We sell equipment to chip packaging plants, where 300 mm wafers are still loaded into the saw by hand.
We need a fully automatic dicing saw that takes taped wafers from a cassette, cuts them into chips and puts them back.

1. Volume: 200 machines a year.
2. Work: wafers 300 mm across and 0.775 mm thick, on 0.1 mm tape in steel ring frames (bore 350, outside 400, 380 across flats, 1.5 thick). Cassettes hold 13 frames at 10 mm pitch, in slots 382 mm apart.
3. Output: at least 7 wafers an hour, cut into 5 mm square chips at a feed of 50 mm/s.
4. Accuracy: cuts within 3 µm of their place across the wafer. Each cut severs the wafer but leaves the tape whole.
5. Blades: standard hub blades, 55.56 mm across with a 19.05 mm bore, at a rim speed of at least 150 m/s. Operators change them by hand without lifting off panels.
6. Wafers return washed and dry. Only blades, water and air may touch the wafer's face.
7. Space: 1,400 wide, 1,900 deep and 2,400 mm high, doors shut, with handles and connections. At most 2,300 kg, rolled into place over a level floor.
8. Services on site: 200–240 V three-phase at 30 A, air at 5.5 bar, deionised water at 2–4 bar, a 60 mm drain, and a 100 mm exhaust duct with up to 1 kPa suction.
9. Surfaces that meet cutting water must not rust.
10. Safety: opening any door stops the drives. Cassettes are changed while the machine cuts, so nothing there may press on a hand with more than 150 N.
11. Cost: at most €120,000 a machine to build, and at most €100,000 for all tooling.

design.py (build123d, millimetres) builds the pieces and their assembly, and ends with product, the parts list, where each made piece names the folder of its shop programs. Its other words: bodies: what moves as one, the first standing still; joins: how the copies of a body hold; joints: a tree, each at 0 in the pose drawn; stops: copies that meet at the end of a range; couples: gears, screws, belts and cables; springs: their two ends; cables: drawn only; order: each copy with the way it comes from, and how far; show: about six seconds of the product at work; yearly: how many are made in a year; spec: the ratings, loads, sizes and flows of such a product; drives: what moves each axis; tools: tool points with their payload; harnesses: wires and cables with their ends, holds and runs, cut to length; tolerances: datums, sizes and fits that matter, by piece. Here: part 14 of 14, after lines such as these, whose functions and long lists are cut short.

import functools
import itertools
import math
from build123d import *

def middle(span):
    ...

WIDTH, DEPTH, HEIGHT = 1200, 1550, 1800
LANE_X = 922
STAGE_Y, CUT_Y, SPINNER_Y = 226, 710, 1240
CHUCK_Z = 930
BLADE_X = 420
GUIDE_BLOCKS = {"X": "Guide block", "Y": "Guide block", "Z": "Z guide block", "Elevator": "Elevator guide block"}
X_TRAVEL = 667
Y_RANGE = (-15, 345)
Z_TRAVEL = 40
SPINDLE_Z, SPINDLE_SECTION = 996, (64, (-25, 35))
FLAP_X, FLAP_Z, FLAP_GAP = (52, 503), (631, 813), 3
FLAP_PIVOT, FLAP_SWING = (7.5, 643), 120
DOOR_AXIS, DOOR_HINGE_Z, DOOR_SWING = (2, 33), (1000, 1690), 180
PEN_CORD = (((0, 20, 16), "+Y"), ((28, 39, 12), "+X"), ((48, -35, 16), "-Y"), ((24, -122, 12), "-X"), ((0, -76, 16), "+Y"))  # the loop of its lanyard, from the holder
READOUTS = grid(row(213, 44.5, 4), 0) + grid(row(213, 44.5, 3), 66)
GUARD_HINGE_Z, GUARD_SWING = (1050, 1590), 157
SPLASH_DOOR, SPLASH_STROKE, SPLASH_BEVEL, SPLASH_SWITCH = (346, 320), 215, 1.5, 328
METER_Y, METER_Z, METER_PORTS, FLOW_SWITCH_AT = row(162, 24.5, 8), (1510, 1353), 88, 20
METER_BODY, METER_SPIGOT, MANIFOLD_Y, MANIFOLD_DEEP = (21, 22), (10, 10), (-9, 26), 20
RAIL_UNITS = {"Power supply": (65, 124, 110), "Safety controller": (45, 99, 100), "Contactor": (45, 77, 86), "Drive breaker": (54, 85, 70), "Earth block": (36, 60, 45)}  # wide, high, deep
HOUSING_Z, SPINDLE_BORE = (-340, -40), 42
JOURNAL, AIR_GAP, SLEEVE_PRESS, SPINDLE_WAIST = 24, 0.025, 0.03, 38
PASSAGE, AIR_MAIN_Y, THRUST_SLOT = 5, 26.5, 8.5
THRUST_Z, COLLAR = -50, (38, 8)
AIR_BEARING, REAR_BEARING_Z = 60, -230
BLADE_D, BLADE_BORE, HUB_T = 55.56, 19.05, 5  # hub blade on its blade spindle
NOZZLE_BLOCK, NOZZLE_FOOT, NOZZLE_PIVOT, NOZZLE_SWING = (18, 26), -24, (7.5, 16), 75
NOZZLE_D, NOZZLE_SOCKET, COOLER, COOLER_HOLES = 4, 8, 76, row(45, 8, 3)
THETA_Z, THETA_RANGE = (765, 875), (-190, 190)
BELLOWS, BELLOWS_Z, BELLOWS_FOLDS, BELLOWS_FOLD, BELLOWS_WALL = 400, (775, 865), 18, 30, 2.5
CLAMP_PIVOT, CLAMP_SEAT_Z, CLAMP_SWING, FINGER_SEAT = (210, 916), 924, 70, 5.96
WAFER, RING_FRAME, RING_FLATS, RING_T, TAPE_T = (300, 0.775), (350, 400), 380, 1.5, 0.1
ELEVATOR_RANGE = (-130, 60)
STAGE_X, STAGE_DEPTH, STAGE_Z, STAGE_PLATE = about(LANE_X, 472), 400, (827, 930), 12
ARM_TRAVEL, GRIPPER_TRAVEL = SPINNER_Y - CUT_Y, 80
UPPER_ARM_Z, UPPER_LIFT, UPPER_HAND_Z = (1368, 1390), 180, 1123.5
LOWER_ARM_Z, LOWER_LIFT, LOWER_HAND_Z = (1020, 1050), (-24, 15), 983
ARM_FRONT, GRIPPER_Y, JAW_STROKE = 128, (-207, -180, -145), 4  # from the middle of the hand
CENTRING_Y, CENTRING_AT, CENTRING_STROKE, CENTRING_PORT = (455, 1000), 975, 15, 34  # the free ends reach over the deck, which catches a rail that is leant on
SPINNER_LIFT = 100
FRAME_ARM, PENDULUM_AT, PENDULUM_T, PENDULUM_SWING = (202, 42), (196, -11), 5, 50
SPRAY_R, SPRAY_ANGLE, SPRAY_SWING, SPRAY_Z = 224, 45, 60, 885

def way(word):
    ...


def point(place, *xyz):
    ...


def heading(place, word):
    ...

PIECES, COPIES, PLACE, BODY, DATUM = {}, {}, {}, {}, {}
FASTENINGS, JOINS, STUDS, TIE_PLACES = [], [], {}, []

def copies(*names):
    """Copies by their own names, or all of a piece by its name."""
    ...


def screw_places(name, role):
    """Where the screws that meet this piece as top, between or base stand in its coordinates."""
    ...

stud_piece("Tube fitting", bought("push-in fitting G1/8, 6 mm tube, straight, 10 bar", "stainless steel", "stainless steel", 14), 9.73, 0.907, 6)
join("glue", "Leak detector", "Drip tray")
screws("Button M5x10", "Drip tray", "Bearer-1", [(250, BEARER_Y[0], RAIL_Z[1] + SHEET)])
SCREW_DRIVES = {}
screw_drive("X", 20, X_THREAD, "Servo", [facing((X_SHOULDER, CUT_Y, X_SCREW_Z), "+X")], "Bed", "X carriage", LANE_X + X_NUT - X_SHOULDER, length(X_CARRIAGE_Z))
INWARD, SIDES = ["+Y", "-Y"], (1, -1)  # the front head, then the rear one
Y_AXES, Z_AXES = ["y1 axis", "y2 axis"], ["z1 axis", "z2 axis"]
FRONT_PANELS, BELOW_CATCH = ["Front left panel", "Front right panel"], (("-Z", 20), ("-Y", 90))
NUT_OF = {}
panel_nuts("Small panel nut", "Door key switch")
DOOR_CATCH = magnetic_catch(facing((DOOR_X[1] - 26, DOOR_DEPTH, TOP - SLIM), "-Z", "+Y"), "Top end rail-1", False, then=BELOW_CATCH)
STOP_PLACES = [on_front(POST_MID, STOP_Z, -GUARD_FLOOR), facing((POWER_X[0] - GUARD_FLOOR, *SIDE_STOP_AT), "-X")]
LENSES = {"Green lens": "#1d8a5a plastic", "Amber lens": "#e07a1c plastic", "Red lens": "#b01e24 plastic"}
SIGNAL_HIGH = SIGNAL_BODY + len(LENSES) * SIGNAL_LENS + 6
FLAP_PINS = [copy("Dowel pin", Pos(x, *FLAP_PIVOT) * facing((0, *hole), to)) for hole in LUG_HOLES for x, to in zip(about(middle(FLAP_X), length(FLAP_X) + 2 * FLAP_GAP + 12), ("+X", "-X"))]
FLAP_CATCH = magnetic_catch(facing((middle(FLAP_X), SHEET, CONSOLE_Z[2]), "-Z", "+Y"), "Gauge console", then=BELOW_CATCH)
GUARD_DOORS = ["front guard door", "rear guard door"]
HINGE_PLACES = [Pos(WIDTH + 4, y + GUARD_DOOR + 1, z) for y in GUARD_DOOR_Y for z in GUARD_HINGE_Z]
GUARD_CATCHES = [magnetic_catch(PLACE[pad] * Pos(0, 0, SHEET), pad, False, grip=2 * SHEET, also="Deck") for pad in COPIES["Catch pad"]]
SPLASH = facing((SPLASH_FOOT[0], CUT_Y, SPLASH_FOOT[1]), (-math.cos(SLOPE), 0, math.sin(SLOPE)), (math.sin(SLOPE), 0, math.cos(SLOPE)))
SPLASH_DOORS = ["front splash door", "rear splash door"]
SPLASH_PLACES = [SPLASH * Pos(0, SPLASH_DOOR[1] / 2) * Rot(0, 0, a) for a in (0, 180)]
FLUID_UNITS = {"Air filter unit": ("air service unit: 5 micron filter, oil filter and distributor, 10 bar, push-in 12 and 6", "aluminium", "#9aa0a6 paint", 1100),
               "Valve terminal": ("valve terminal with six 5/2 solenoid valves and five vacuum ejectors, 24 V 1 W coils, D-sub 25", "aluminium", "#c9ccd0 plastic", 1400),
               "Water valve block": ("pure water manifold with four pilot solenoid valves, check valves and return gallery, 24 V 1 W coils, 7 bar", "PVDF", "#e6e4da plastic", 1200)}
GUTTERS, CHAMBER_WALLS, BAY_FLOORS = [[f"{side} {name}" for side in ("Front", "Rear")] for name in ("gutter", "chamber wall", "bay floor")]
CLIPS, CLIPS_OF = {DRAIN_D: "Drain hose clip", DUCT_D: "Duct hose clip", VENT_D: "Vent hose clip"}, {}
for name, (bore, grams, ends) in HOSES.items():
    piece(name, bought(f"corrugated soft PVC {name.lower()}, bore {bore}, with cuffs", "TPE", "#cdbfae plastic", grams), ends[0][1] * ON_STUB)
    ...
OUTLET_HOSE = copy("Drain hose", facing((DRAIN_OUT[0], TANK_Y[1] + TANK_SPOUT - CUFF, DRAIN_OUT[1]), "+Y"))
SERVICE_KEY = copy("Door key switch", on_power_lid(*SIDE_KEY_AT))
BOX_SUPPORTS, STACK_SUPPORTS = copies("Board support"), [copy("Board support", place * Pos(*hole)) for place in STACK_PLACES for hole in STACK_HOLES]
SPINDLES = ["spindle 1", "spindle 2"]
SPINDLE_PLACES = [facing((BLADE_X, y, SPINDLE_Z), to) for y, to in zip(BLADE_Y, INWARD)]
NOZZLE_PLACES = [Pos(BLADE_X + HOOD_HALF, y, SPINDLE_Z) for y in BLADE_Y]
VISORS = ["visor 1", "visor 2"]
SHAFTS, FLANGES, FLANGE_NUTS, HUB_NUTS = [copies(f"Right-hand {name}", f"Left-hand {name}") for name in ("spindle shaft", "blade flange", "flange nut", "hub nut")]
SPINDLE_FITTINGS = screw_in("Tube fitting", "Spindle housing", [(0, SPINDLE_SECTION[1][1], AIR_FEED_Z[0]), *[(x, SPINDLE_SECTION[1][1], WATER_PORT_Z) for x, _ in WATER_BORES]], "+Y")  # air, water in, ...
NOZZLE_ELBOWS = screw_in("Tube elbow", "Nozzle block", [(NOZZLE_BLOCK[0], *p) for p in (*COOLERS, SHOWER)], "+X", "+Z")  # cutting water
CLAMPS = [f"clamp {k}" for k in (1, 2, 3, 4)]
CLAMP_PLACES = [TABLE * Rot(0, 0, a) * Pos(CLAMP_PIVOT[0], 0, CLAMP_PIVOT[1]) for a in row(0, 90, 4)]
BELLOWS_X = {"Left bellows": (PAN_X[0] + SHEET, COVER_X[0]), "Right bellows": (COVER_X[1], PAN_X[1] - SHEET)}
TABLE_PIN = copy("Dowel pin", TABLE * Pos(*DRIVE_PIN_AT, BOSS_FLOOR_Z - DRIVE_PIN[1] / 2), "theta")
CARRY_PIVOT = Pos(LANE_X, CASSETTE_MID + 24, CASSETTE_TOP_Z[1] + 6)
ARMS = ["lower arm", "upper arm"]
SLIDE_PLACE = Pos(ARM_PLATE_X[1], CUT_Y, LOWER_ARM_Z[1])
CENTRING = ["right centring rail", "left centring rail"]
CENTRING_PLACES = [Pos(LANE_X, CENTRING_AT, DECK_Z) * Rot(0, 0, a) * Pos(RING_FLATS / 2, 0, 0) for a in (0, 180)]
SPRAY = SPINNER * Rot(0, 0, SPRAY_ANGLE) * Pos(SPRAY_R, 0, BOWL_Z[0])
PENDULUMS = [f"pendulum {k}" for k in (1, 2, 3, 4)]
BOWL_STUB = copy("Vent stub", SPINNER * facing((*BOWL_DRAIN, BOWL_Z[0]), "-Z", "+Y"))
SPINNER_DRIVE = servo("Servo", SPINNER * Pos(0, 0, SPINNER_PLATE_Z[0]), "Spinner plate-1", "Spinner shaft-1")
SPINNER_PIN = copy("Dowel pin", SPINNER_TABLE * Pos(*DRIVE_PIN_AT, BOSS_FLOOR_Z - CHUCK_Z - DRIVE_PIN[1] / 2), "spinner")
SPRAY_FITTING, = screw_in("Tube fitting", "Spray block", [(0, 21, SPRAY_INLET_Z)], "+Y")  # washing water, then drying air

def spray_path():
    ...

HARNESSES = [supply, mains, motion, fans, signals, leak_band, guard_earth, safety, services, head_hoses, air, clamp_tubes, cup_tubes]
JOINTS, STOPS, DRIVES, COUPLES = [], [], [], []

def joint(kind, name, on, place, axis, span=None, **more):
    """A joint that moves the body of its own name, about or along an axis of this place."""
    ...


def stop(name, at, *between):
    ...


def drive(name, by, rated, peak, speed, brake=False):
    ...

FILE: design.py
def screw_axis(name, axis, span, speed):
    d = SCREW_DRIVES[name]
    joint("slide", name, d["on"], Pos(PLACE[d["nut"]].position), axis, span)
    joint("hinge", f"{name} screw", d["on"], d["place"], "+Z")
    sense, thrust = Vector(heading(d["place"], "+Z")).dot(way(axis)), 0.9 * 2000 * math.pi / d["lead"]
    COUPLES.append({"follows": f"{name} screw", "drive": name, "ratio": round(-360 * sense / d["lead"]), "between": [d["screw"], d["nut"]], "unit": True})
    drive(name, d["motor"], round(d["rated"] * thrust), round(d["peak"] * thrust), speed, d["brake"])


def of(body, *names):
    """The copies of these pieces that belong to one body."""
    return [c for c in copies(*names) if BODY[c] == body]


screw_axis("x axis", "+X", (-X_TRAVEL, 0), 600)
joint("hinge", "theta", "x axis", PLACE["Table base-1"], "+Z", THETA_RANGE)  # in the last 40 of the X travel it stays square, so that the pads clear the pan
drive("theta", ["Theta motor case", "Theta motor rotor"], 20, 60, 360)
for name, place, case in zip(CLAMPS, CLAMP_PLACES, COPIES["Clamp actuator"]):
    joint("hinge", name, "theta", place, "+Y", (0, CLAMP_SWING))
    drive(name, [case, of(name, "Clamp shaft")], 0.3, 0.3, 300)
for y, z, spindle, place, to in zip(Y_AXES, Z_AXES, SPINDLES, SPINDLE_PLACES, INWARD):
    screw_axis(y, to, Y_RANGE, 250)
    screw_axis(z, "+Z", (-Z_TRAVEL, 0), 80)
    joint("hinge", spindle, z, place, "+Z")
    drive(spindle, [of(z, "Spindle stator"), of(spindle, "Spindle rotor magnet")], 0.19, 0.29, 360000)
for visor, z, place in zip(VISORS, Z_AXES, NOZZLE_PLACES):
    joint("hinge", visor, z, place * Pos(NOZZLE_PIVOT[0], 0, NOZZLE_PIVOT[1]), "-Y", (0, NOZZLE_SWING), holds_by=of(visor, "Wave washer") + of(z, "Blade hood"))
    for end in (0, NOZZLE_SWING):
        stop(visor, end, of(visor, "Nozzle block"), of(z, "Blade hood"))
screw_axis("elevator", "+Z", ELEVATOR_RANGE, 100)  # it runs in the open, so its drive is set to stop at 100 N over the weight
screw_axis("lower arm", "+Y", (-GRIPPER_TRAVEL, ARM_TRAVEL), 800)  # over its whole travel its drive is limited to 0.35 N m, or 99 N, since a hand can reach in by the guard's slot
screw_axis("upper arm", "+Y", (0, ARM_TRAVEL), 800)
for name, place, case in zip(CENTRING, CENTRING_PLACES, COPIES["Centring slide"]):
    joint("slide", name, "frame", place, "+X", (0, CENTRING_STROKE))
    drive(name, [case, of(name, "Centring slide table")], 50, 50, 100)  # 5.5 bar, less the spring
joint("slide", "lower lift", "lower arm", SLIDE_PLACE, "+Z", LOWER_LIFT)
drive("lower lift", ["Lift actuator", "Lift actuator rods"], 200, 300, 100, True)
joint("slide", "gripper", "lower lift", PLACE["Gripper-1"], "-Z", (0, JAW_STROKE))
drive("gripper", ["Gripper", "Gripper jaw"], 30, 30, 50)
joint("slide", "upper lift", "upper arm", PLACE["Lift rods-1"], "+Z", (-UPPER_LIFT, 0), after={"lower arm": ARM_TRAVEL, **dict.fromkeys(CENTRING, CENTRING_STROKE)})
drive("upper lift", ["Lift cylinder", "Lift rods"], 110, 110, 300, True)  # it lifts with its rod side
joint("slide", "spinner lift", "frame", PLACE["Spinner plate-1"], "+Z", (0, SPINNER_LIFT))
drive("spinner lift", ["Spinner cylinder", "Spinner rod"], 442, 442, 100)
joint("hinge", "spinner", "spinner lift", PLACE["Spinner shaft-1"], "+Z")
drive("spinner", SPINNER_DRIVE["motor"], SPINNER_DRIVE["rated"], SPINNER_DRIVE["peak"], 18000)
for name, clamp in zip(PENDULUMS, COPIES["Pendulum clamp"]):
    joint("hinge", name, "spinner", PLACE[clamp], "-Y", (0, PENDULUM_SWING), holds_by="load")  # its weight holds it open, the spin shuts it
joint("hinge", "spray arm", "frame", SPRAY, "+Z", (0, SPRAY_SWING))
drive("spray arm", ["Spray motor case", "Spray motor shaft"], 0.3, 0.42, 90)

joint("hinge", "monitor door", "frame", PLACE["Door hinge pin leaf-1"], "-Z", (0, DOOR_SWING), holds_by=[DOOR_CATCH, "Catch stile-1"], lifts_off=True)
stop("monitor door", 0, "Catch stile", DOOR_CATCH)
joint("slide", "status shutter", "monitor door", PLACE["Status plate-1"], "+X", (0, 126))
joint("hinge", "gauge flap", "frame", Pos(middle(FLAP_X), *FLAP_PIVOT), "+X", (0, FLAP_SWING), holds_by=[FLAP_CATCH, "Gauge flap-1"])
stop("gauge flap", 0, "Gauge flap", FLAP_CATCH)
stop("gauge flap", FLAP_SWING, "Flap eye-1", FLAP_PINS[2])
for name, place in zip(("front stop", "side stop"), STOP_PLACES):
    joint("slide", name, "frame", place, "-Z", (0, 5))
joint("hinge", "breaker handle", "frame", PLACE["Breaker handle-1"], "+Z", (0, 90), holds_by=["Breaker plate-1", "Breaker handle-1"])
joint("hinge", "cassette handle", "elevator", CARRY_PIVOT, "-X", (0, 90), holds_by="hand")
for name, place, catch in zip(GUARD_DOORS, HINGE_PLACES[::2], GUARD_CATCHES):
    joint("hinge", name, "frame", place, "+Z", (0, GUARD_SWING), holds_by=[catch, *of(name, "Guard door strike")])
    stop(name, 0, of(name, "Guard door strike"), catch)
for name, place in zip(SPLASH_DOORS, SPLASH_PLACES):
    joint("slide", name, "frame", place, "+X", (0, SPLASH_STROKE))
    for end in (0, SPLASH_STROKE):
        stop(name, end, of(name, "Splash door"), "Lower door guide")


# ---------------------------------------------------------------- order of assembly

def put(side, travel, *names):
    """One step for each name or list of names, all from one side."""
    return [{"put": copies(name), "from": [round(v, 6) for v in way(side)], "travel": travel} for name in names]


def fit(side, travel, *names):
    """As put, but each copy comes from that side of its own place."""
    steps = []
    for name in names:
        sides = {}
        for c in copies(name):
            sides.setdefault(tuple(heading(PLACE[c], side)), []).append(c)
        steps += [step for to, alike in sides.items() for step in put(to, travel, alike)]
    return steps


def aside(name, moves, *steps):
    """A group that is built on the bench and then led in."""
    return [{"group": name, "steps": sum(steps, [])}, *led(moves, "@" + name)]


def led(moves, name):
    """One step; its moves lead from the place outward."""
    return put(*moves[0], name) if len(moves) == 1 else [{"put": copies(name), "path": [[round(v * far, 4) for v in way(to)] for to, far in moves]}]


def panel_mounted(*names):
    return fit("+Z", 60, *names) + fit("-Z", 50, [NUT_OF[c] for c in copies(*names) if c in NUT_OF])


def guides(label, side, *runs, on="frame"):
    """The rails are screwed down; the carriages of each body are then run on from an end."""
    return put(side, 60, of(on, f"{label} rail")) + [step for body, end in runs for step in put(end, 300, of(body, GUIDE_BLOCKS[label]))]


def screw_set(name):
    d = SCREW_DRIVES[name]
    return aside(f"{name} drive", [(heading(d["place"], "+Y"), 90)], fit("+Z", 60, [d["screw"], d["nut"]]), fit("+Z", 40, d["free"], of(name, "Stop nut")),
                 fit("-Z", 80, d["fixed"]), put(heading(d["place"], "-Z"), 80, d["coupling"], d["motor"]))


def cutting_head(y, z, spindle, visor, to):
    back = -way(to)
    rotor = aside(f"{spindle} rotor", [(to, 340)], put(to, 10, of(spindle, SHAFTS)), put(back, 90, of(spindle, "Spindle rotor magnet")))
    stator = aside(f"{spindle} stator", [(back, 120)], put(to, 10, of(z, "Spindle stator")), [{"put": of(z, "Spindle coil"), "in_place": "wound"}])
    unit = aside(f"{spindle} unit", [("-Z", 80)], put(to, 10, of(z, "Spindle housing")), put(to, 100, *of(z, "Front air bearing", "Thrust spacer")), put(back, 190, of(z, "Rear air bearing")), stator, rotor,
                 put(to, 80, *of(z, "Thrust plate", "Spindle nose cap"), *of(spindle, FLANGES, FLANGE_NUTS, "Hub blade", HUB_NUTS)), put(back, 40, *of(z, "Spindle gasket", "Spindle rear cap")))
    nozzles = aside(f"{spindle} nozzles", [("+X", 100)], put("+X", 10, of(visor, "Nozzle block")), put(to, 10, of(visor, "Blade visor")), put("-X", 20, of(visor, "Cooler nozzle", "Shower nozzle")))
    return (put("-X", 80, of(y, "Scale head spacer"), of(y, "Y carriage"), of(y, "Z clamp strip")) + guides("Z", "-X", (z, "+Z"), on=y) + aside(f"{y} bracket", [("-X", 80)], put("-X", 10, of(y, "Chain bracket"))) + screw_set(z)
            + aside(f"{spindle} head", [("-X", 260)], put("+Z", 10, of(z, "Z slide")), unit, put("+Z", 120, *of(z, "Blade hood", "Breakage detector")), nozzles, put(back, 10, of(visor, "Wave washer")),
                    put("+Z", 120, *of(z, "Microscope bracket", "Microscope"))))


def hose(name, side):
    return aside(f"{name.lower()} with clips", [(side, 60)], put(side, 10, name), fit("-Z", 30, *CLIPS_OF[name]))


def hung_panel(name, side, hangers, latch, *fittings):
    return aside(f"{name.lower()} complete", [("+Z", 6), (side, 200)], put(side, 10, name), put(-way(side), 40, *hangers), *fittings, put(side, 40, *latch))


def with_screws(steps, left, groups):
    """Adds each set of screws after the step that brings its pieces together."""
    there, out = set(), []
    for step in steps:
        if "group" in step:
            inner, groups["@" + step["group"]] = with_screws(step["steps"], left, groups)
            out.append({**step, "steps": inner})
            continue
        out.append(step)
        there.update(*[groups.get(c, [c]) for c in step["put"]])
        while due := [f for f in left if {f["top"], f["base"], f["between"], f["after"]} - {None} <= there]:
            for f in due:
                left.remove(f)
                there.update(f["screws"])
            for batch, reach, then in sorted({(f["batch"], f["length"] + f["sink"] + 2, f["then"]) for f in due}):
                for alike in fit("+Z", reach, [f["screws"] for f in due if f["batch"] == batch]):
                    out += led([(alike["from"], reach), *then], alike["put"])
    return out, there


UP_SLOPE, LATCHES = heading(SPLASH, "+Y"), COPIES["Panel latch"]
FRAME_STEPS = [
    put("+Z", 60, "Floor plate", "Frame leg", ["Front left post", "Rear left post", "Right post"], "Fork tube"), put("-Z", 60, "Foot plate"),
    put("-X", 60, "Left side rail", "Left top rail"), put("+X", 60, "Right side rail", "Right waist rail"), put("-Y", 60, "Front end rail"), put("+Y", 60, "Rear end rail"),
    put("+Z", 80, "Bearer", "Bed pad", ["Front mid post", "Rear mid post"], "Rear waist rail", "Mid top rail", "Top end rail"), put("-Z", 30, "Tie rail"), put("-Y", 30, "Cable ladder", "Front hook"),
    put("-Z", 70, "Levelling foot", "Castor"), led([("+Z", 28), ("-X", 600)], "Drip tray"), put("-X", 600, "Mains transformer"),
    aside("drive rack complete", [("-X", 600)], put("+Z", 10, "Drive rack"), put("-Z", 10, COPIES["Rack runner"][:2]), put("+X", 30, COPIES["Rack fan"][:2]), put("-X", 40, "Servo drive", "Spindle inverter"), put("+Z", 280, "Drive rack cover")),
    aside("computer rack complete", [("-X", 600)], put("+Z", 10, "Computer rack"), put("-Z", 10, COPIES["Rack runner"][2:]), put("+Y", 10, "Computer rack side"), put("+X", 30, "Rack fan-3"), led([("+Z", 5), ("-X", 30), ("+Z", 280)], "Computer"), put("+Z", 280, "Computer rack cover")),
]
CUTTING_STEPS = [
    led([("+Z", 25), ("-X", 1200)], "Bed"), put("+Z", 120, "X drag chain"), guides("X", "+Z", ("x axis", "+X")), screw_set("x axis"),
    put("-X", 660, "Bridge"), put("+Z", 60, "Bridge dowel"), put("-X", 60, "Rail clamp strip", "Support pad", "Splash roof"), guides("Y", "-X", *zip(Y_AXES, INWARD[::-1])), put("-X", 80, ["Scale housing", "Scale head"], "Scale cover"), *[screw_set(y) for y in Y_AXES],
    aside("partition complete", [("-X", 500)], put("+Z", 10, "Partition"), put("-X", 60, "Chain shelf", "Y drag chain")),
    aside("cutting pan", [("-X", 220), ("+Y", 10), ("-X", 980)], put("+Z", 10, "Pan front"), put("+X", 60, "Cross gutter", GUTTERS, "Gutter lip", "Pan end"), put("+Z", 40, BAY_FLOORS, "Chamber liner"),
          put("-Z", 40, "Drain sump", "Sump floor"), put("+Y", 40, ["Drain stub", "Vent stub-1"]), put("+Z", 150, "Left bellows")),
    *[cutting_head(*head) for head in zip(Y_AXES, Z_AXES, SPINDLES, VISORS, INWARD)],
    aside("chamber hood", [("+Z", 80), ("-X", 200), ("+Y", 10), ("-X", 140)], put("+Z", 10, "Chamber roof"), put("-Y", 20, "Front chamber wall"), put("+Y", 40, "Rear chamber wall", "Duct stub-1")),
    aside("x table", [("+Z", 260)], put("+Z", 150, "X carriage", ["Union body", "Union stem"], ["Theta motor case", "Theta motor rotor"], "Water cover end")),
    put("+Z", 180, "Right bellows"), aside("water cover complete", [("+Z", 180)], put("+Z", 20, "Water cover", "Labyrinth collar", "Cover grommet")), put("+Z", 60, "Sensor bar", "Table base", ["Chuck seal", TABLE_PIN]),
    aside("chuck table", [("+Z", 40)], put("+Z", 20, "Chuck holder", "Chuck rim", "Porous plate-1"), *[aside(f"pad {k}", [("+Z", 20)], put("+Z", 20, pad)) for k, pad in enumerate(COPIES["Dressing pad"], 1)],
          fit("+X", 20, ["Clamp actuator", "Clamp shaft"])),
    put("+Z", 40, ["Ring frame", "Wafer", "Drawn tape"]), fit("-Y", 8, COPIES["Clamp finger"][::2]), fit("+Y", 8, COPIES["Clamp finger"][1::2]),
]
HANDLING_STEPS = [
    put("+X", 80, "Elevator column"), guides("Elevator", "+X", ("elevator", "+Z")), screw_set("elevator"),
    aside("elevator arm", [("+X", 40), ("+Z", 300)], put("+X", 30, "Elevator carriage", "Stage bracket")),
    aside("stage", [("+Z", 120)], put("+Z", 30, "Stage plate")), aside("stage top", [("+Z", 120)], put("+Y", 30, "Stage cover", "Cassette stop")), put("+Z", 120, "Cassette locator"),
    aside("spinner stand", [("+Z", 520)], put("+Z", 30, "Spinner base", ["Spinner cylinder", "Spinner rod"])),
    aside("spinner head", [("+Z", 460)], put("-Z", 50, "Spinner plate", "Linear bush"),
          aside("spinner spindle", [("+Z", 40)], put("+Z", 10, "Spinner housing"), put("-Z", 110, "Spinner seal-1"), put("+Z", 120, "Spinner seal-2"),
                aside("spinner rotor", [("+Z", 120)], put("-Z", 110, "Spinner shaft", ["Spinner outer ring-2", "Spinner inner ring-2"])),
                put("-Z", 110, ["Spinner outer ring-1", "Spinner inner ring-1"]), put("-Z", 80, "Spinner lock nut", SPINNER_DRIVE["coupling"])),
          put("-Z", 60, SPINNER_DRIVE["motor"])),
    aside("spinner bowl", [("+Z", 300)], put("+Z", 40, "Bowl floor", ["Bowl wall", "Bowl neck"]), put("-Z", 40, BOWL_STUB),
          aside("spray drive", [("-Z", 40)], put("+Z", 50, ["Spray motor case", "Spray motor shaft"], "Spray block")),
          aside("spray arm complete", [("+Z", 260)], put("+Z", 20, "Spray post", "Spray pipe"), put("-Z", 50, *COPIES["Spray seal"][::-1])), fit("+Z", 20, "Spray set screw")),
    put("+Z", 200, "Spinner hub", SPINNER_PIN), aside("spinner chuck", [("+Z", 160)], put("+Z", 20, "Spinner table", "Porous plate-2"), fit("+Y", 20, "Pendulum clamp")),
    put("+X", 100, "Arm chain shelf", "Arm drag chain"),
    aside("deck complete", [("+Z", 90), ("+X", 600)], put("-Z", 40, "Deck", "Catch pad"), put("+Z", 40, ["Guard corner post", "Guard hinge post"], GUARD_CATCHES, ["Centring slide", "Centring slide table"]),
          *[aside(f"{name} complete", [("+Z", 40)], put("+Z", 10, of(name, "Centring rail"), of(name, "Centring bracket"))) for name in CENTRING]),
    *[aside(f"{arm} drive", [("+X", 120)], put("+Y", 80, [base, SCREW_DRIVES[arm]["screw"], SCREW_DRIVES[arm]["nut"]], SCREW_DRIVES[arm]["coupling"], SCREW_DRIVES[arm]["motor"]))
      for arm, base in zip(ARMS, COPIES["Arm actuator"])],
    aside("lower arm complete", [("+X", 15), ("+Z", 16), ("+X", 40), ("+Z", 840)], put("+X", 40, "Lower arm plate", ["Lift actuator", "Lift actuator rods"]), put("-Z", 40, "Lower arm beam"), put("-Y", 40, "Gripper beam"),
          put("-Z", 50, "Hand post", "Hand-1", ["Gripper", "Gripper jaw"])),
    aside("upper arm complete", [("+X", 560)], put("+X", 40, "Upper arm plate", "Upper arm beam")), put("+X", 380, "Lower arm cover", "Middle arm cover", "Upper arm cover"), put("-Y", 60, "Arm front plate"),
    aside("upper hand", [("+X", 500)], put("-Z", 40, ["Lift cylinder", "Lift rods"], "Drip shield", "Hand-2")),
]
SERVICE_STEPS = [
    hose("Drain hose-1", "+Y"),
    aside("drain tank complete", [("+Y", 70), ("+Z", 6), ("+X", 100), ("+Z", 40), ("+Y", 650)], put("+Z", 10, "Drain tank"), put("+X", 30, "Tank foot"), put("+Z", 40, "Tank elbow")),
    hose(OUTLET_HOSE, "+Y"), fit("+Z", 40, CLIPS_OF["Bowl hose"]), [{"put": copies("Bowl hose"), "in_place": "threaded"}],
    aside("mist box complete", [("+Y", 640)], put("+Z", 20, "Mist box", "Mist box cap-1"), put("-Z", 20, "Mist box cap-2"), fit("+Z", 30, ["Exhaust stub", "Duct stub-2", "Vent stub-2"]),
          hose("Mist duct hose", "-Y"), hose("Vent hose", "-X")),
    put("-X", 220, "Mist box bracket"), led([("+Z", 48), ("-X", 120)], "Leak detector"),
    aside("io box complete", [("-X", 140)], put("+X", 40, "IO box", "IO box bracket"), put("-X", 100, BOX_SUPPORTS, "IO board", STACK_SUPPORTS, "Lamp board", "Terminal strip")), put("-X", 60, "Wiring duct"),
    aside("power box complete", [("-X", 220)], put("-Z", 20, "Power box", "Power box end-1"), put("+Z", 20, "Power box end-2"), put("-X", 180, "Main breaker"),
          led([("-X", 100), ("+Y", 30), ("-X", 90)], "Mounting rail"), led([("-X", 10), ("+Y", 30), ("-X", 170)], "Power supply"), put("-X", 180, list(RAIL_UNITS)[1:])),
    aside("alcove", [("-X", 340)], put("+Z", 70, "Door track"), put("-X", 340, "Alcove wall", "Alcove ledge", "Alcove sill", "Alcove ceiling", "Recessed pull", "Alcove back"), put("-Y", 60, "Valve plate", list(FLUID_UNITS)), put("-Y", 1200, "Lower door guide"),
          *[aside(f"{name} complete", [(UP_SLOPE, 20), ("+X", 260)], fit("+Z", 30, *of(name, "Splash door", "Bow handle")), fit("-Y", 20, of(name, "Interlock magnet"))) for name in SPLASH_DOORS],
          led([(UP_SLOPE, 18), ("+X", 120)], "Upper door guide")),
    aside("meter panel complete", [("-X", 100)], put("-X", 50, "Meter panel"), put("+X", 30, "Meter manifold"), put("-X", 50, "Flow meter", "Cooling meter", "Flow meter knob", "Meter blank", COPIES["Pressure switch"][len(READOUTS):]), panel_mounted("Air regulator")),
]
SKIN_STEPS = [
    fit("+Z", 30, "Panel hook"), put("-X", 30, ["Front side keeper", "Rear side keeper", "Anchor strip", "Option plate"]), put("-Y", 30, "Front keeper"),
    hung_panel("Front left panel", "-Y", [COPIES["Front hanger"][:2]], [],
               aside("console", [("+Y", 60)], put("-X", 20, "Gauge console", "Console cheek-1"), put("+X", 20, "Console cheek-2")), put("+Y", 20, "Flap lug"),
               led(BELOW_CATCH, FLAP_CATCH), fit("+Z", 40, COPIES["Pressure switch"][:len(READOUTS)]), panel_mounted(["Green lamp", "Power key switch"]),
               aside("flap", [("-Y", 2.5), ("+Z", 12), ("-Y", 30)], put("+Y", 20, "Gauge flap", "Flap eye")), fit("-Z", 20, FLAP_PINS)),
    aside("centre post", [("-Y", 20), ("+X", 2), ("-Y", 500)], put("-Y", 40, "Post cover", ["Front stop guard", "Reader holder", "Lead clip"]), panel_mounted(["Stop button body-1", "Stop button head-1"], "Lead bush")),
    aside("utility panel complete", [("+Y", 100)], put("+Y", 10, "Utility panel"), panel_mounted("Inlet union")),
    put("-Y", 60, "Door hinge pin leaf", DOOR_CATCH),
    aside("monitor door complete", [("+Z", 32), ("-Y", 80)], put("+Y", 50, "Monitor door", ["Hinge stile", "Catch stile"], "Door hinge eye leaf", ["Monitor", "Monitor screen"], of("monitor door", "Interlock magnet")),
          put("-Y", 40, "Screen bezel", "Door bar handle", "Touch pen", ["Status plate", "Status shutter"]), panel_mounted(["Door key switch-1", "Door key"])),
    aside("rear upper panel complete", [("+Y", 100)], put("+Y", 10, "Rear upper panel"), panel_mounted("Mains gland")), put("+Y", 60, "Rear right panel"),
    aside("power lid complete", [("-X", 120)], put("+X", 20, "Power box lid", "Lid earth stud"), put("-X", 110, "Side stop guard", ["Breaker plate", "Breaker handle"]),
          panel_mounted(["Stop button body-2", "Stop button head-2"], ["Power lamp", "Fuse holder", SERVICE_KEY])),
    hung_panel("Front right panel", "-Y", [COPIES["Front hanger"][2:]], LATCHES[4:]),
    hung_panel("Lower front side panel", "-X", [COPIES["Side hanger"][:2]], LATCHES[:1]), hung_panel("Lower rear side panel", "-X", [COPIES["Side hanger"][2:]], LATCHES[1:2]),
    hung_panel("Meter side panel", "-X", ["Window edge"], LATCHES[2:3]), hung_panel("Breaker side panel", "-X", [], LATCHES[3:4]), put("-X", 60, "Alcove header"),
    put("-Y", 120, ["Bar code reader", "Reader lead"]), put("-Y", 50, "Trim bar"), put("+X", 60, "Right panel"), put("+Z", 110, "Front trim", "Right trim"), put("+Z", 36, "Bay deck"),
    put("+X", 60, "Guard cleat"), put("-Y", 20, "Guard front pane"), put("+Y", 40, "Guard rear pane"), put("+X", 40, "Guard side pane"), put("+Z", 40, "Guard top pane"),
    aside("roof complete", [("+Z", 40)], put("+Z", 10, "Roof"), panel_mounted(["Signal tower", *LENSES])),
    *[aside(f"{name} complete", [("+X", 40)], put("+X", 20, *of(name, "Guard door", "Bow handle"), [blocks, of(name, "Guard hinge leaf")]), put("-X", 20, of(name, "Guard door strike", "Interlock magnet")))
      for name, blocks in zip(GUARD_DOORS, (COPIES["Guard hinge block"][:2], COPIES["Guard hinge block"][2:]))],
    aside("cassette", [("+Z", 40)], put("+Z", 30, "Cassette top", "Cassette rib", ["Cassette handle base", "Cassette handle"]), put("-X", 30, "Cassette side-1"), put("+X", 30, "Cassette bar", "Cassette side-2"),
          put("-Y", 30, "Cassette front")),
]
ORDER = with_screws(sum(FRAME_STEPS + CUTTING_STEPS + HANDLING_STEPS + SERVICE_STEPS + SKIN_STEPS, []), list(FASTENINGS), {})[0]

CUT_DEPTH, CUT_START, CUT_END = round(CHUCK_Z + TAPE_T - 0.03 + BLADE_D / 2 - SPINDLE_Z, 2), BLADE_X - LANE_X + 155, BLADE_X - LANE_X - 155


def cutting(seconds, turns, x, y, z, more=()):
    return {"move": {"x axis": x, **dict.fromkeys(Y_AXES, y), **dict.fromkeys(Z_AXES, z), SPINDLES[0]: 360 * turns, SPINDLES[1]: -360 * turns, **dict(more)}, "seconds": seconds}


SHOW = [
    {"move": {"monitor door": 95, "elevator": -60, **dict.fromkeys(SPLASH_DOORS, SPLASH_STROKE), **dict.fromkeys(GUARD_DOORS, 90)}, "seconds": 0.6},
    cutting(0.6, 2, CUT_START, 90, 0, {"lower arm": -GRIPPER_TRAVEL}), cutting(0.2, 3, CUT_START, 90, CUT_DEPTH, {"gripper": JAW_STROKE - RING_T}),
    cutting(0.5, 6, CUT_END, 90, CUT_DEPTH), cutting(0.2, 7, CUT_END, 90, -20, {"gripper": 0}),
    cutting(0.5, 9, CUT_START, 168, -20, {"theta": 90, "lower arm": 0}), cutting(0.2, 10, CUT_START, 168, CUT_DEPTH), cutting(0.5, 13, CUT_END, 168, CUT_DEPTH), cutting(0.2, 14, CUT_END, 168, 0),
    cutting(0.6, 16, 0, 0, 0, {"theta": 0}),
    {"move": {"lower lift": LOWER_LIFT[0], **dict.fromkeys(CLAMPS, CLAMP_SWING), "spinner lift": SPINNER_LIFT}, "seconds": 0.3},
    {"move": {"lower lift": 0, **dict.fromkeys(CENTRING, CENTRING_STROKE)}, "seconds": 0.2},
    {"move": {"lower arm": ARM_TRAVEL, "elevator": 0}, "seconds": 0.5},
    {"move": {"upper lift": -UPPER_LIFT, "spinner lift": 0, **dict.fromkeys(CLAMPS, 0)}, "seconds": 0.4},
    {"move": {"upper lift": 0, "spinner": 720, "spray arm": SPRAY_SWING}, "seconds": 0.4},
    {"move": {"upper arm": ARM_TRAVEL, "lower arm": 0, "spinner": 1440, "spray arm": 0, "monitor door": 0, **dict.fromkeys(SPLASH_DOORS + GUARD_DOORS + CENTRING, 0)}, "seconds": 0.7},
]

for name, entry in PIECES.items():  # tapped holes of the bought units
    tapped = [{"male": False, "d": f["d"], "pitch": f["pitch"], "from": point(p, 0, 0, -f["grip"]), "to": point(p, 0, 0, -f["length"] - f["pitch"])} for p, f in screw_places(name, "base")] if "bought" in entry else []
    if tapped:
        entry["threads"] = entry.get("threads", []) + tapped


def flow(medium, bar, bore, inlet, outlet):
    """A way between two copies, each with a point of its own just inside its mouth."""
    return {"of": medium, "bar": bar, "bore": bore, **{end: point(PLACE[c], *at) for end, (c, *at) in (("in", inlet), ("out", outlet))}}


# Inside the modules: bearing air, spindle cooling, blade coolers, showers, washing
FLOWS = [*[flow("air", 5.5, 3, (inlet, 0, 0, 12), (housing, 0, AIR_MAIN_Y, HOUSING_Z[1] - THRUST_SLOT / 2)) for inlet, housing in zip(SPINDLE_FITTINGS[::3], COPIES["Spindle housing"])],
         *[flow("water", 3, 4, (inlet, 0, 0, 12), (outlet, 0, 0, 12)) for inlet, outlet in zip(SPINDLE_FITTINGS[1::3], SPINDLE_FITTINGS[2::3])],
         *[flow("water", 3, 1, (elbow, 0, 12, 8.5), (nozzle, 0, 0, COOLER_HOLES[-1])) for elbow, nozzle in zip(NOZZLE_ELBOWS[:2] + NOZZLE_ELBOWS[3:5], COPIES["Cooler nozzle"])],
         *[flow("water", 3, 1, (elbow, 0, 12, 8.5), (nozzle, 0, 0, 20)) for elbow, nozzle in zip(NOZZLE_ELBOWS[2::3], COPIES["Shower nozzle"])],
         flow("water", 3, 1.5, (SPRAY_FITTING, 0, 0, 12), ("Spray pipe-1", *Vector(spray_path()[-1]) + (0, 0, 3))),
         flow("water", 3, 4, ("Meter manifold-2", METER_Y[0] - METER_Y[4], 0, 2 - MANIFOLD_DEEP), (SPINDLE_FITTINGS[2], 0, 0, 12))]

# Sizes that are held closer than their process usually does: the air gaps and the blade's seat
TOLERANCES = {
    **{name: {"general": "ISO 2768-fH", "features": [{"at": [0, 0, AIR_BEARING / 2], "d": JOURNAL + 2 * AIR_GAP, "size": "H5", "ra": 0.2}]} for name in ("Front air bearing", "Rear air bearing")},
    "Thrust spacer": {"general": "ISO 2768-fH", "datums": [[20, 0, 0]], "features": [{"at": [20, 0, -COLLAR[1] - 2 * AIR_GAP], "place": 0.005}]},
    **{f"{hand} blade flange": {"general": "ISO 2768-fH", "datums": [[16, 0, 0]], "features": [{"at": [BLADE_BORE / 2, 0, HUB_T / 2], "size": "h5", "ra": 0.2}]} for hand in ("Right-hand", "Left-hand")},
    "together": [["Bridge", "Bed"]],
}

product = {
    "name": "Fully automatic twin-spindle dicing saw, 300 mm",
    "yearly": 200,
    "pieces": PIECES,
    "bodies": {body: [c for c in BODY if BODY[c] == body] for body in ["frame"] + [j["moves"] for j in JOINTS]},
    "joins": JOINS,
    "joints": JOINTS,
    "stops": STOPS,
    "couples": COUPLES,
    "drives": DRIVES,
    # The bellows only fold and stretch with the table, and push on nothing
    "springs": [{"copy": f"{name}-1", "from": [bodies[0], [x[0], CUT_Y, BELLOWS_Z[1] - 15]], "to": [bodies[1], [x[1], CUT_Y, BELLOWS_Z[1] - 15]]}
                for (name, x), bodies in zip(BELLOWS_X.items(), (("frame", "x axis"), ("x axis", "frame")))],
    "tools": [{"on": "Porous plate-1", "at": [LANE_X, CUT_Y, CHUCK_Z], "payload_kg": 0.5},
              {"on": "Porous plate-2", "at": [LANE_X, SPINNER_Y, CHUCK_Z - SPINNER_LIFT], "payload_kg": 0.5},
              {"on": "Stage cover-1", "at": [LANE_X, STAGE_Y, STAGE_Z[1]], "payload_kg": 12},
              {"on": "Hand-1", "at": [LANE_X, CUT_Y, LOWER_HAND_Z], "payload_kg": 0.5},
              {"on": "Hand-2", "at": [LANE_X, CUT_Y, UPPER_HAND_Z], "payload_kg": 0.5},
              *[{"on": c, "at": point(PLACE[c], 0, 0, 0), "payload_kg": 0.02} for c in FLANGES]],
    # Three-phase 200 to 240 V, 12 A: 30 A main breaker, transformer, 16 A breaker, contactor, three servo drives and two spindle inverters (3.7 kW in all).
    # Two 3 A fuses ahead of the contactor feed the power lamp and the 24 V supply: 10 A for the computer, which passes it on to the monitor, camera,
    # steppers, sensors and I/O boards (8 A), and 3 A for the safety controller and the contactor's coil (0.3 A).
    #   Load                                                 Drive or input        Harness and cable
    #   X, theta, elevator with brake, Y1                    Servo drive-1         Motion, 6x0.34 screened, 8x0.34 with a brake
    #   Z1 and Z2 with brakes, Y2, lower arm                 Servo drive-2         Motion, the same
    #   upper arm, spinner                                   Servo drive-3         Motion, the same
    #   spindles 1 and 2                                     their inverters       Motion, 4x0.75 screened
    #   spray arm and lower lift steppers                    Computer              Motion, 8x0.25
    #   two scale heads                                      Computer              Motion, 6x0.14 screened
    #   limit, breakage, height, frame and cassette sensors  Computer              Motion, 3x0.14
    #   earth brushes, door key                              Computer              Motion, 2x0.14
    #   signal tower                                         Computer              Motion, 4x0.14
    #   camera; monitor and reader                           Computer              Motion, Cat6; USB
    #   eleven air and four water valves                     IO boards 1 and 2     Signals, AWG24
    #   nine pressure and two flow switches                  IO boards 1 and 2     Signals, 3x0.14 and 2x0.14
    #   lamps, power key, leak detector                      IO board-3            Signals, AWG24, 2x0.14 and 3x0.14
    #   two stop buttons, five interlocks, service key       Safety controller     Safety, 4x0.25
    #   stop of the steppers and cylinders                   Safety controller     Mains, 1.5 mm2 to the computer
    #   three rack fans                                      the units they cool   Fans, AWG24
    "cables": [{"d": 2, "finish": "black rubber", "through": [["monitor door", point(PLACE["Touch pen-1"], *at), heading(PLACE["Touch pen-1"], to)] for at, to in PEN_CORD]}],
    "harnesses": [harness.entry() for harness in HARNESSES],
    "tolerances": TOLERANCES,
    "order": ORDER,
    "show": SHOW,
    "spec": {
        "size": [None, None, HEIGHT + SIGNAL_HIGH],  # the cabinet is 1200 x 1550 x 1800; signal tower, handles, reader and stubs stand out from it
        "grams": 2000000,
        "wafer": 300, "rpm": 60000, "volts": 230, "watts": 4000, "bar": 5.5, "flows": FLOWS,
        "wetted": copies(GUTTERS, CHAMBER_WALLS, BAY_FLOORS, "Chamber liner", "Cross gutter", "Gutter lip", "Chuck rim", "Dressing pad", "Pan front", "Pan end", "Water cover", "Chuck holder", "Spinner table", "Porous plate", "Z slide", "Blade hood", "Nozzle block", "Bowl floor", "Bowl wall", "Spray pipe", "Drain tank"),
        "mates": [*[[c, "wafer chuck 300", point(PLACE[c], 0, 0, 0), [0, 0, 1]] for c in copies("Chuck rim", "Spinner table")],
                  *[[c, "blade spindle", point(PLACE[c], 0, 0, 0), heading(PLACE[c], "+Z")] for c in FLANGES],
                  ["Hub blade-1", "hub blade"], ["Ring frame-1", "film frame 300"], ["Cassette side-1", "frame slots 300"]],
    },
}
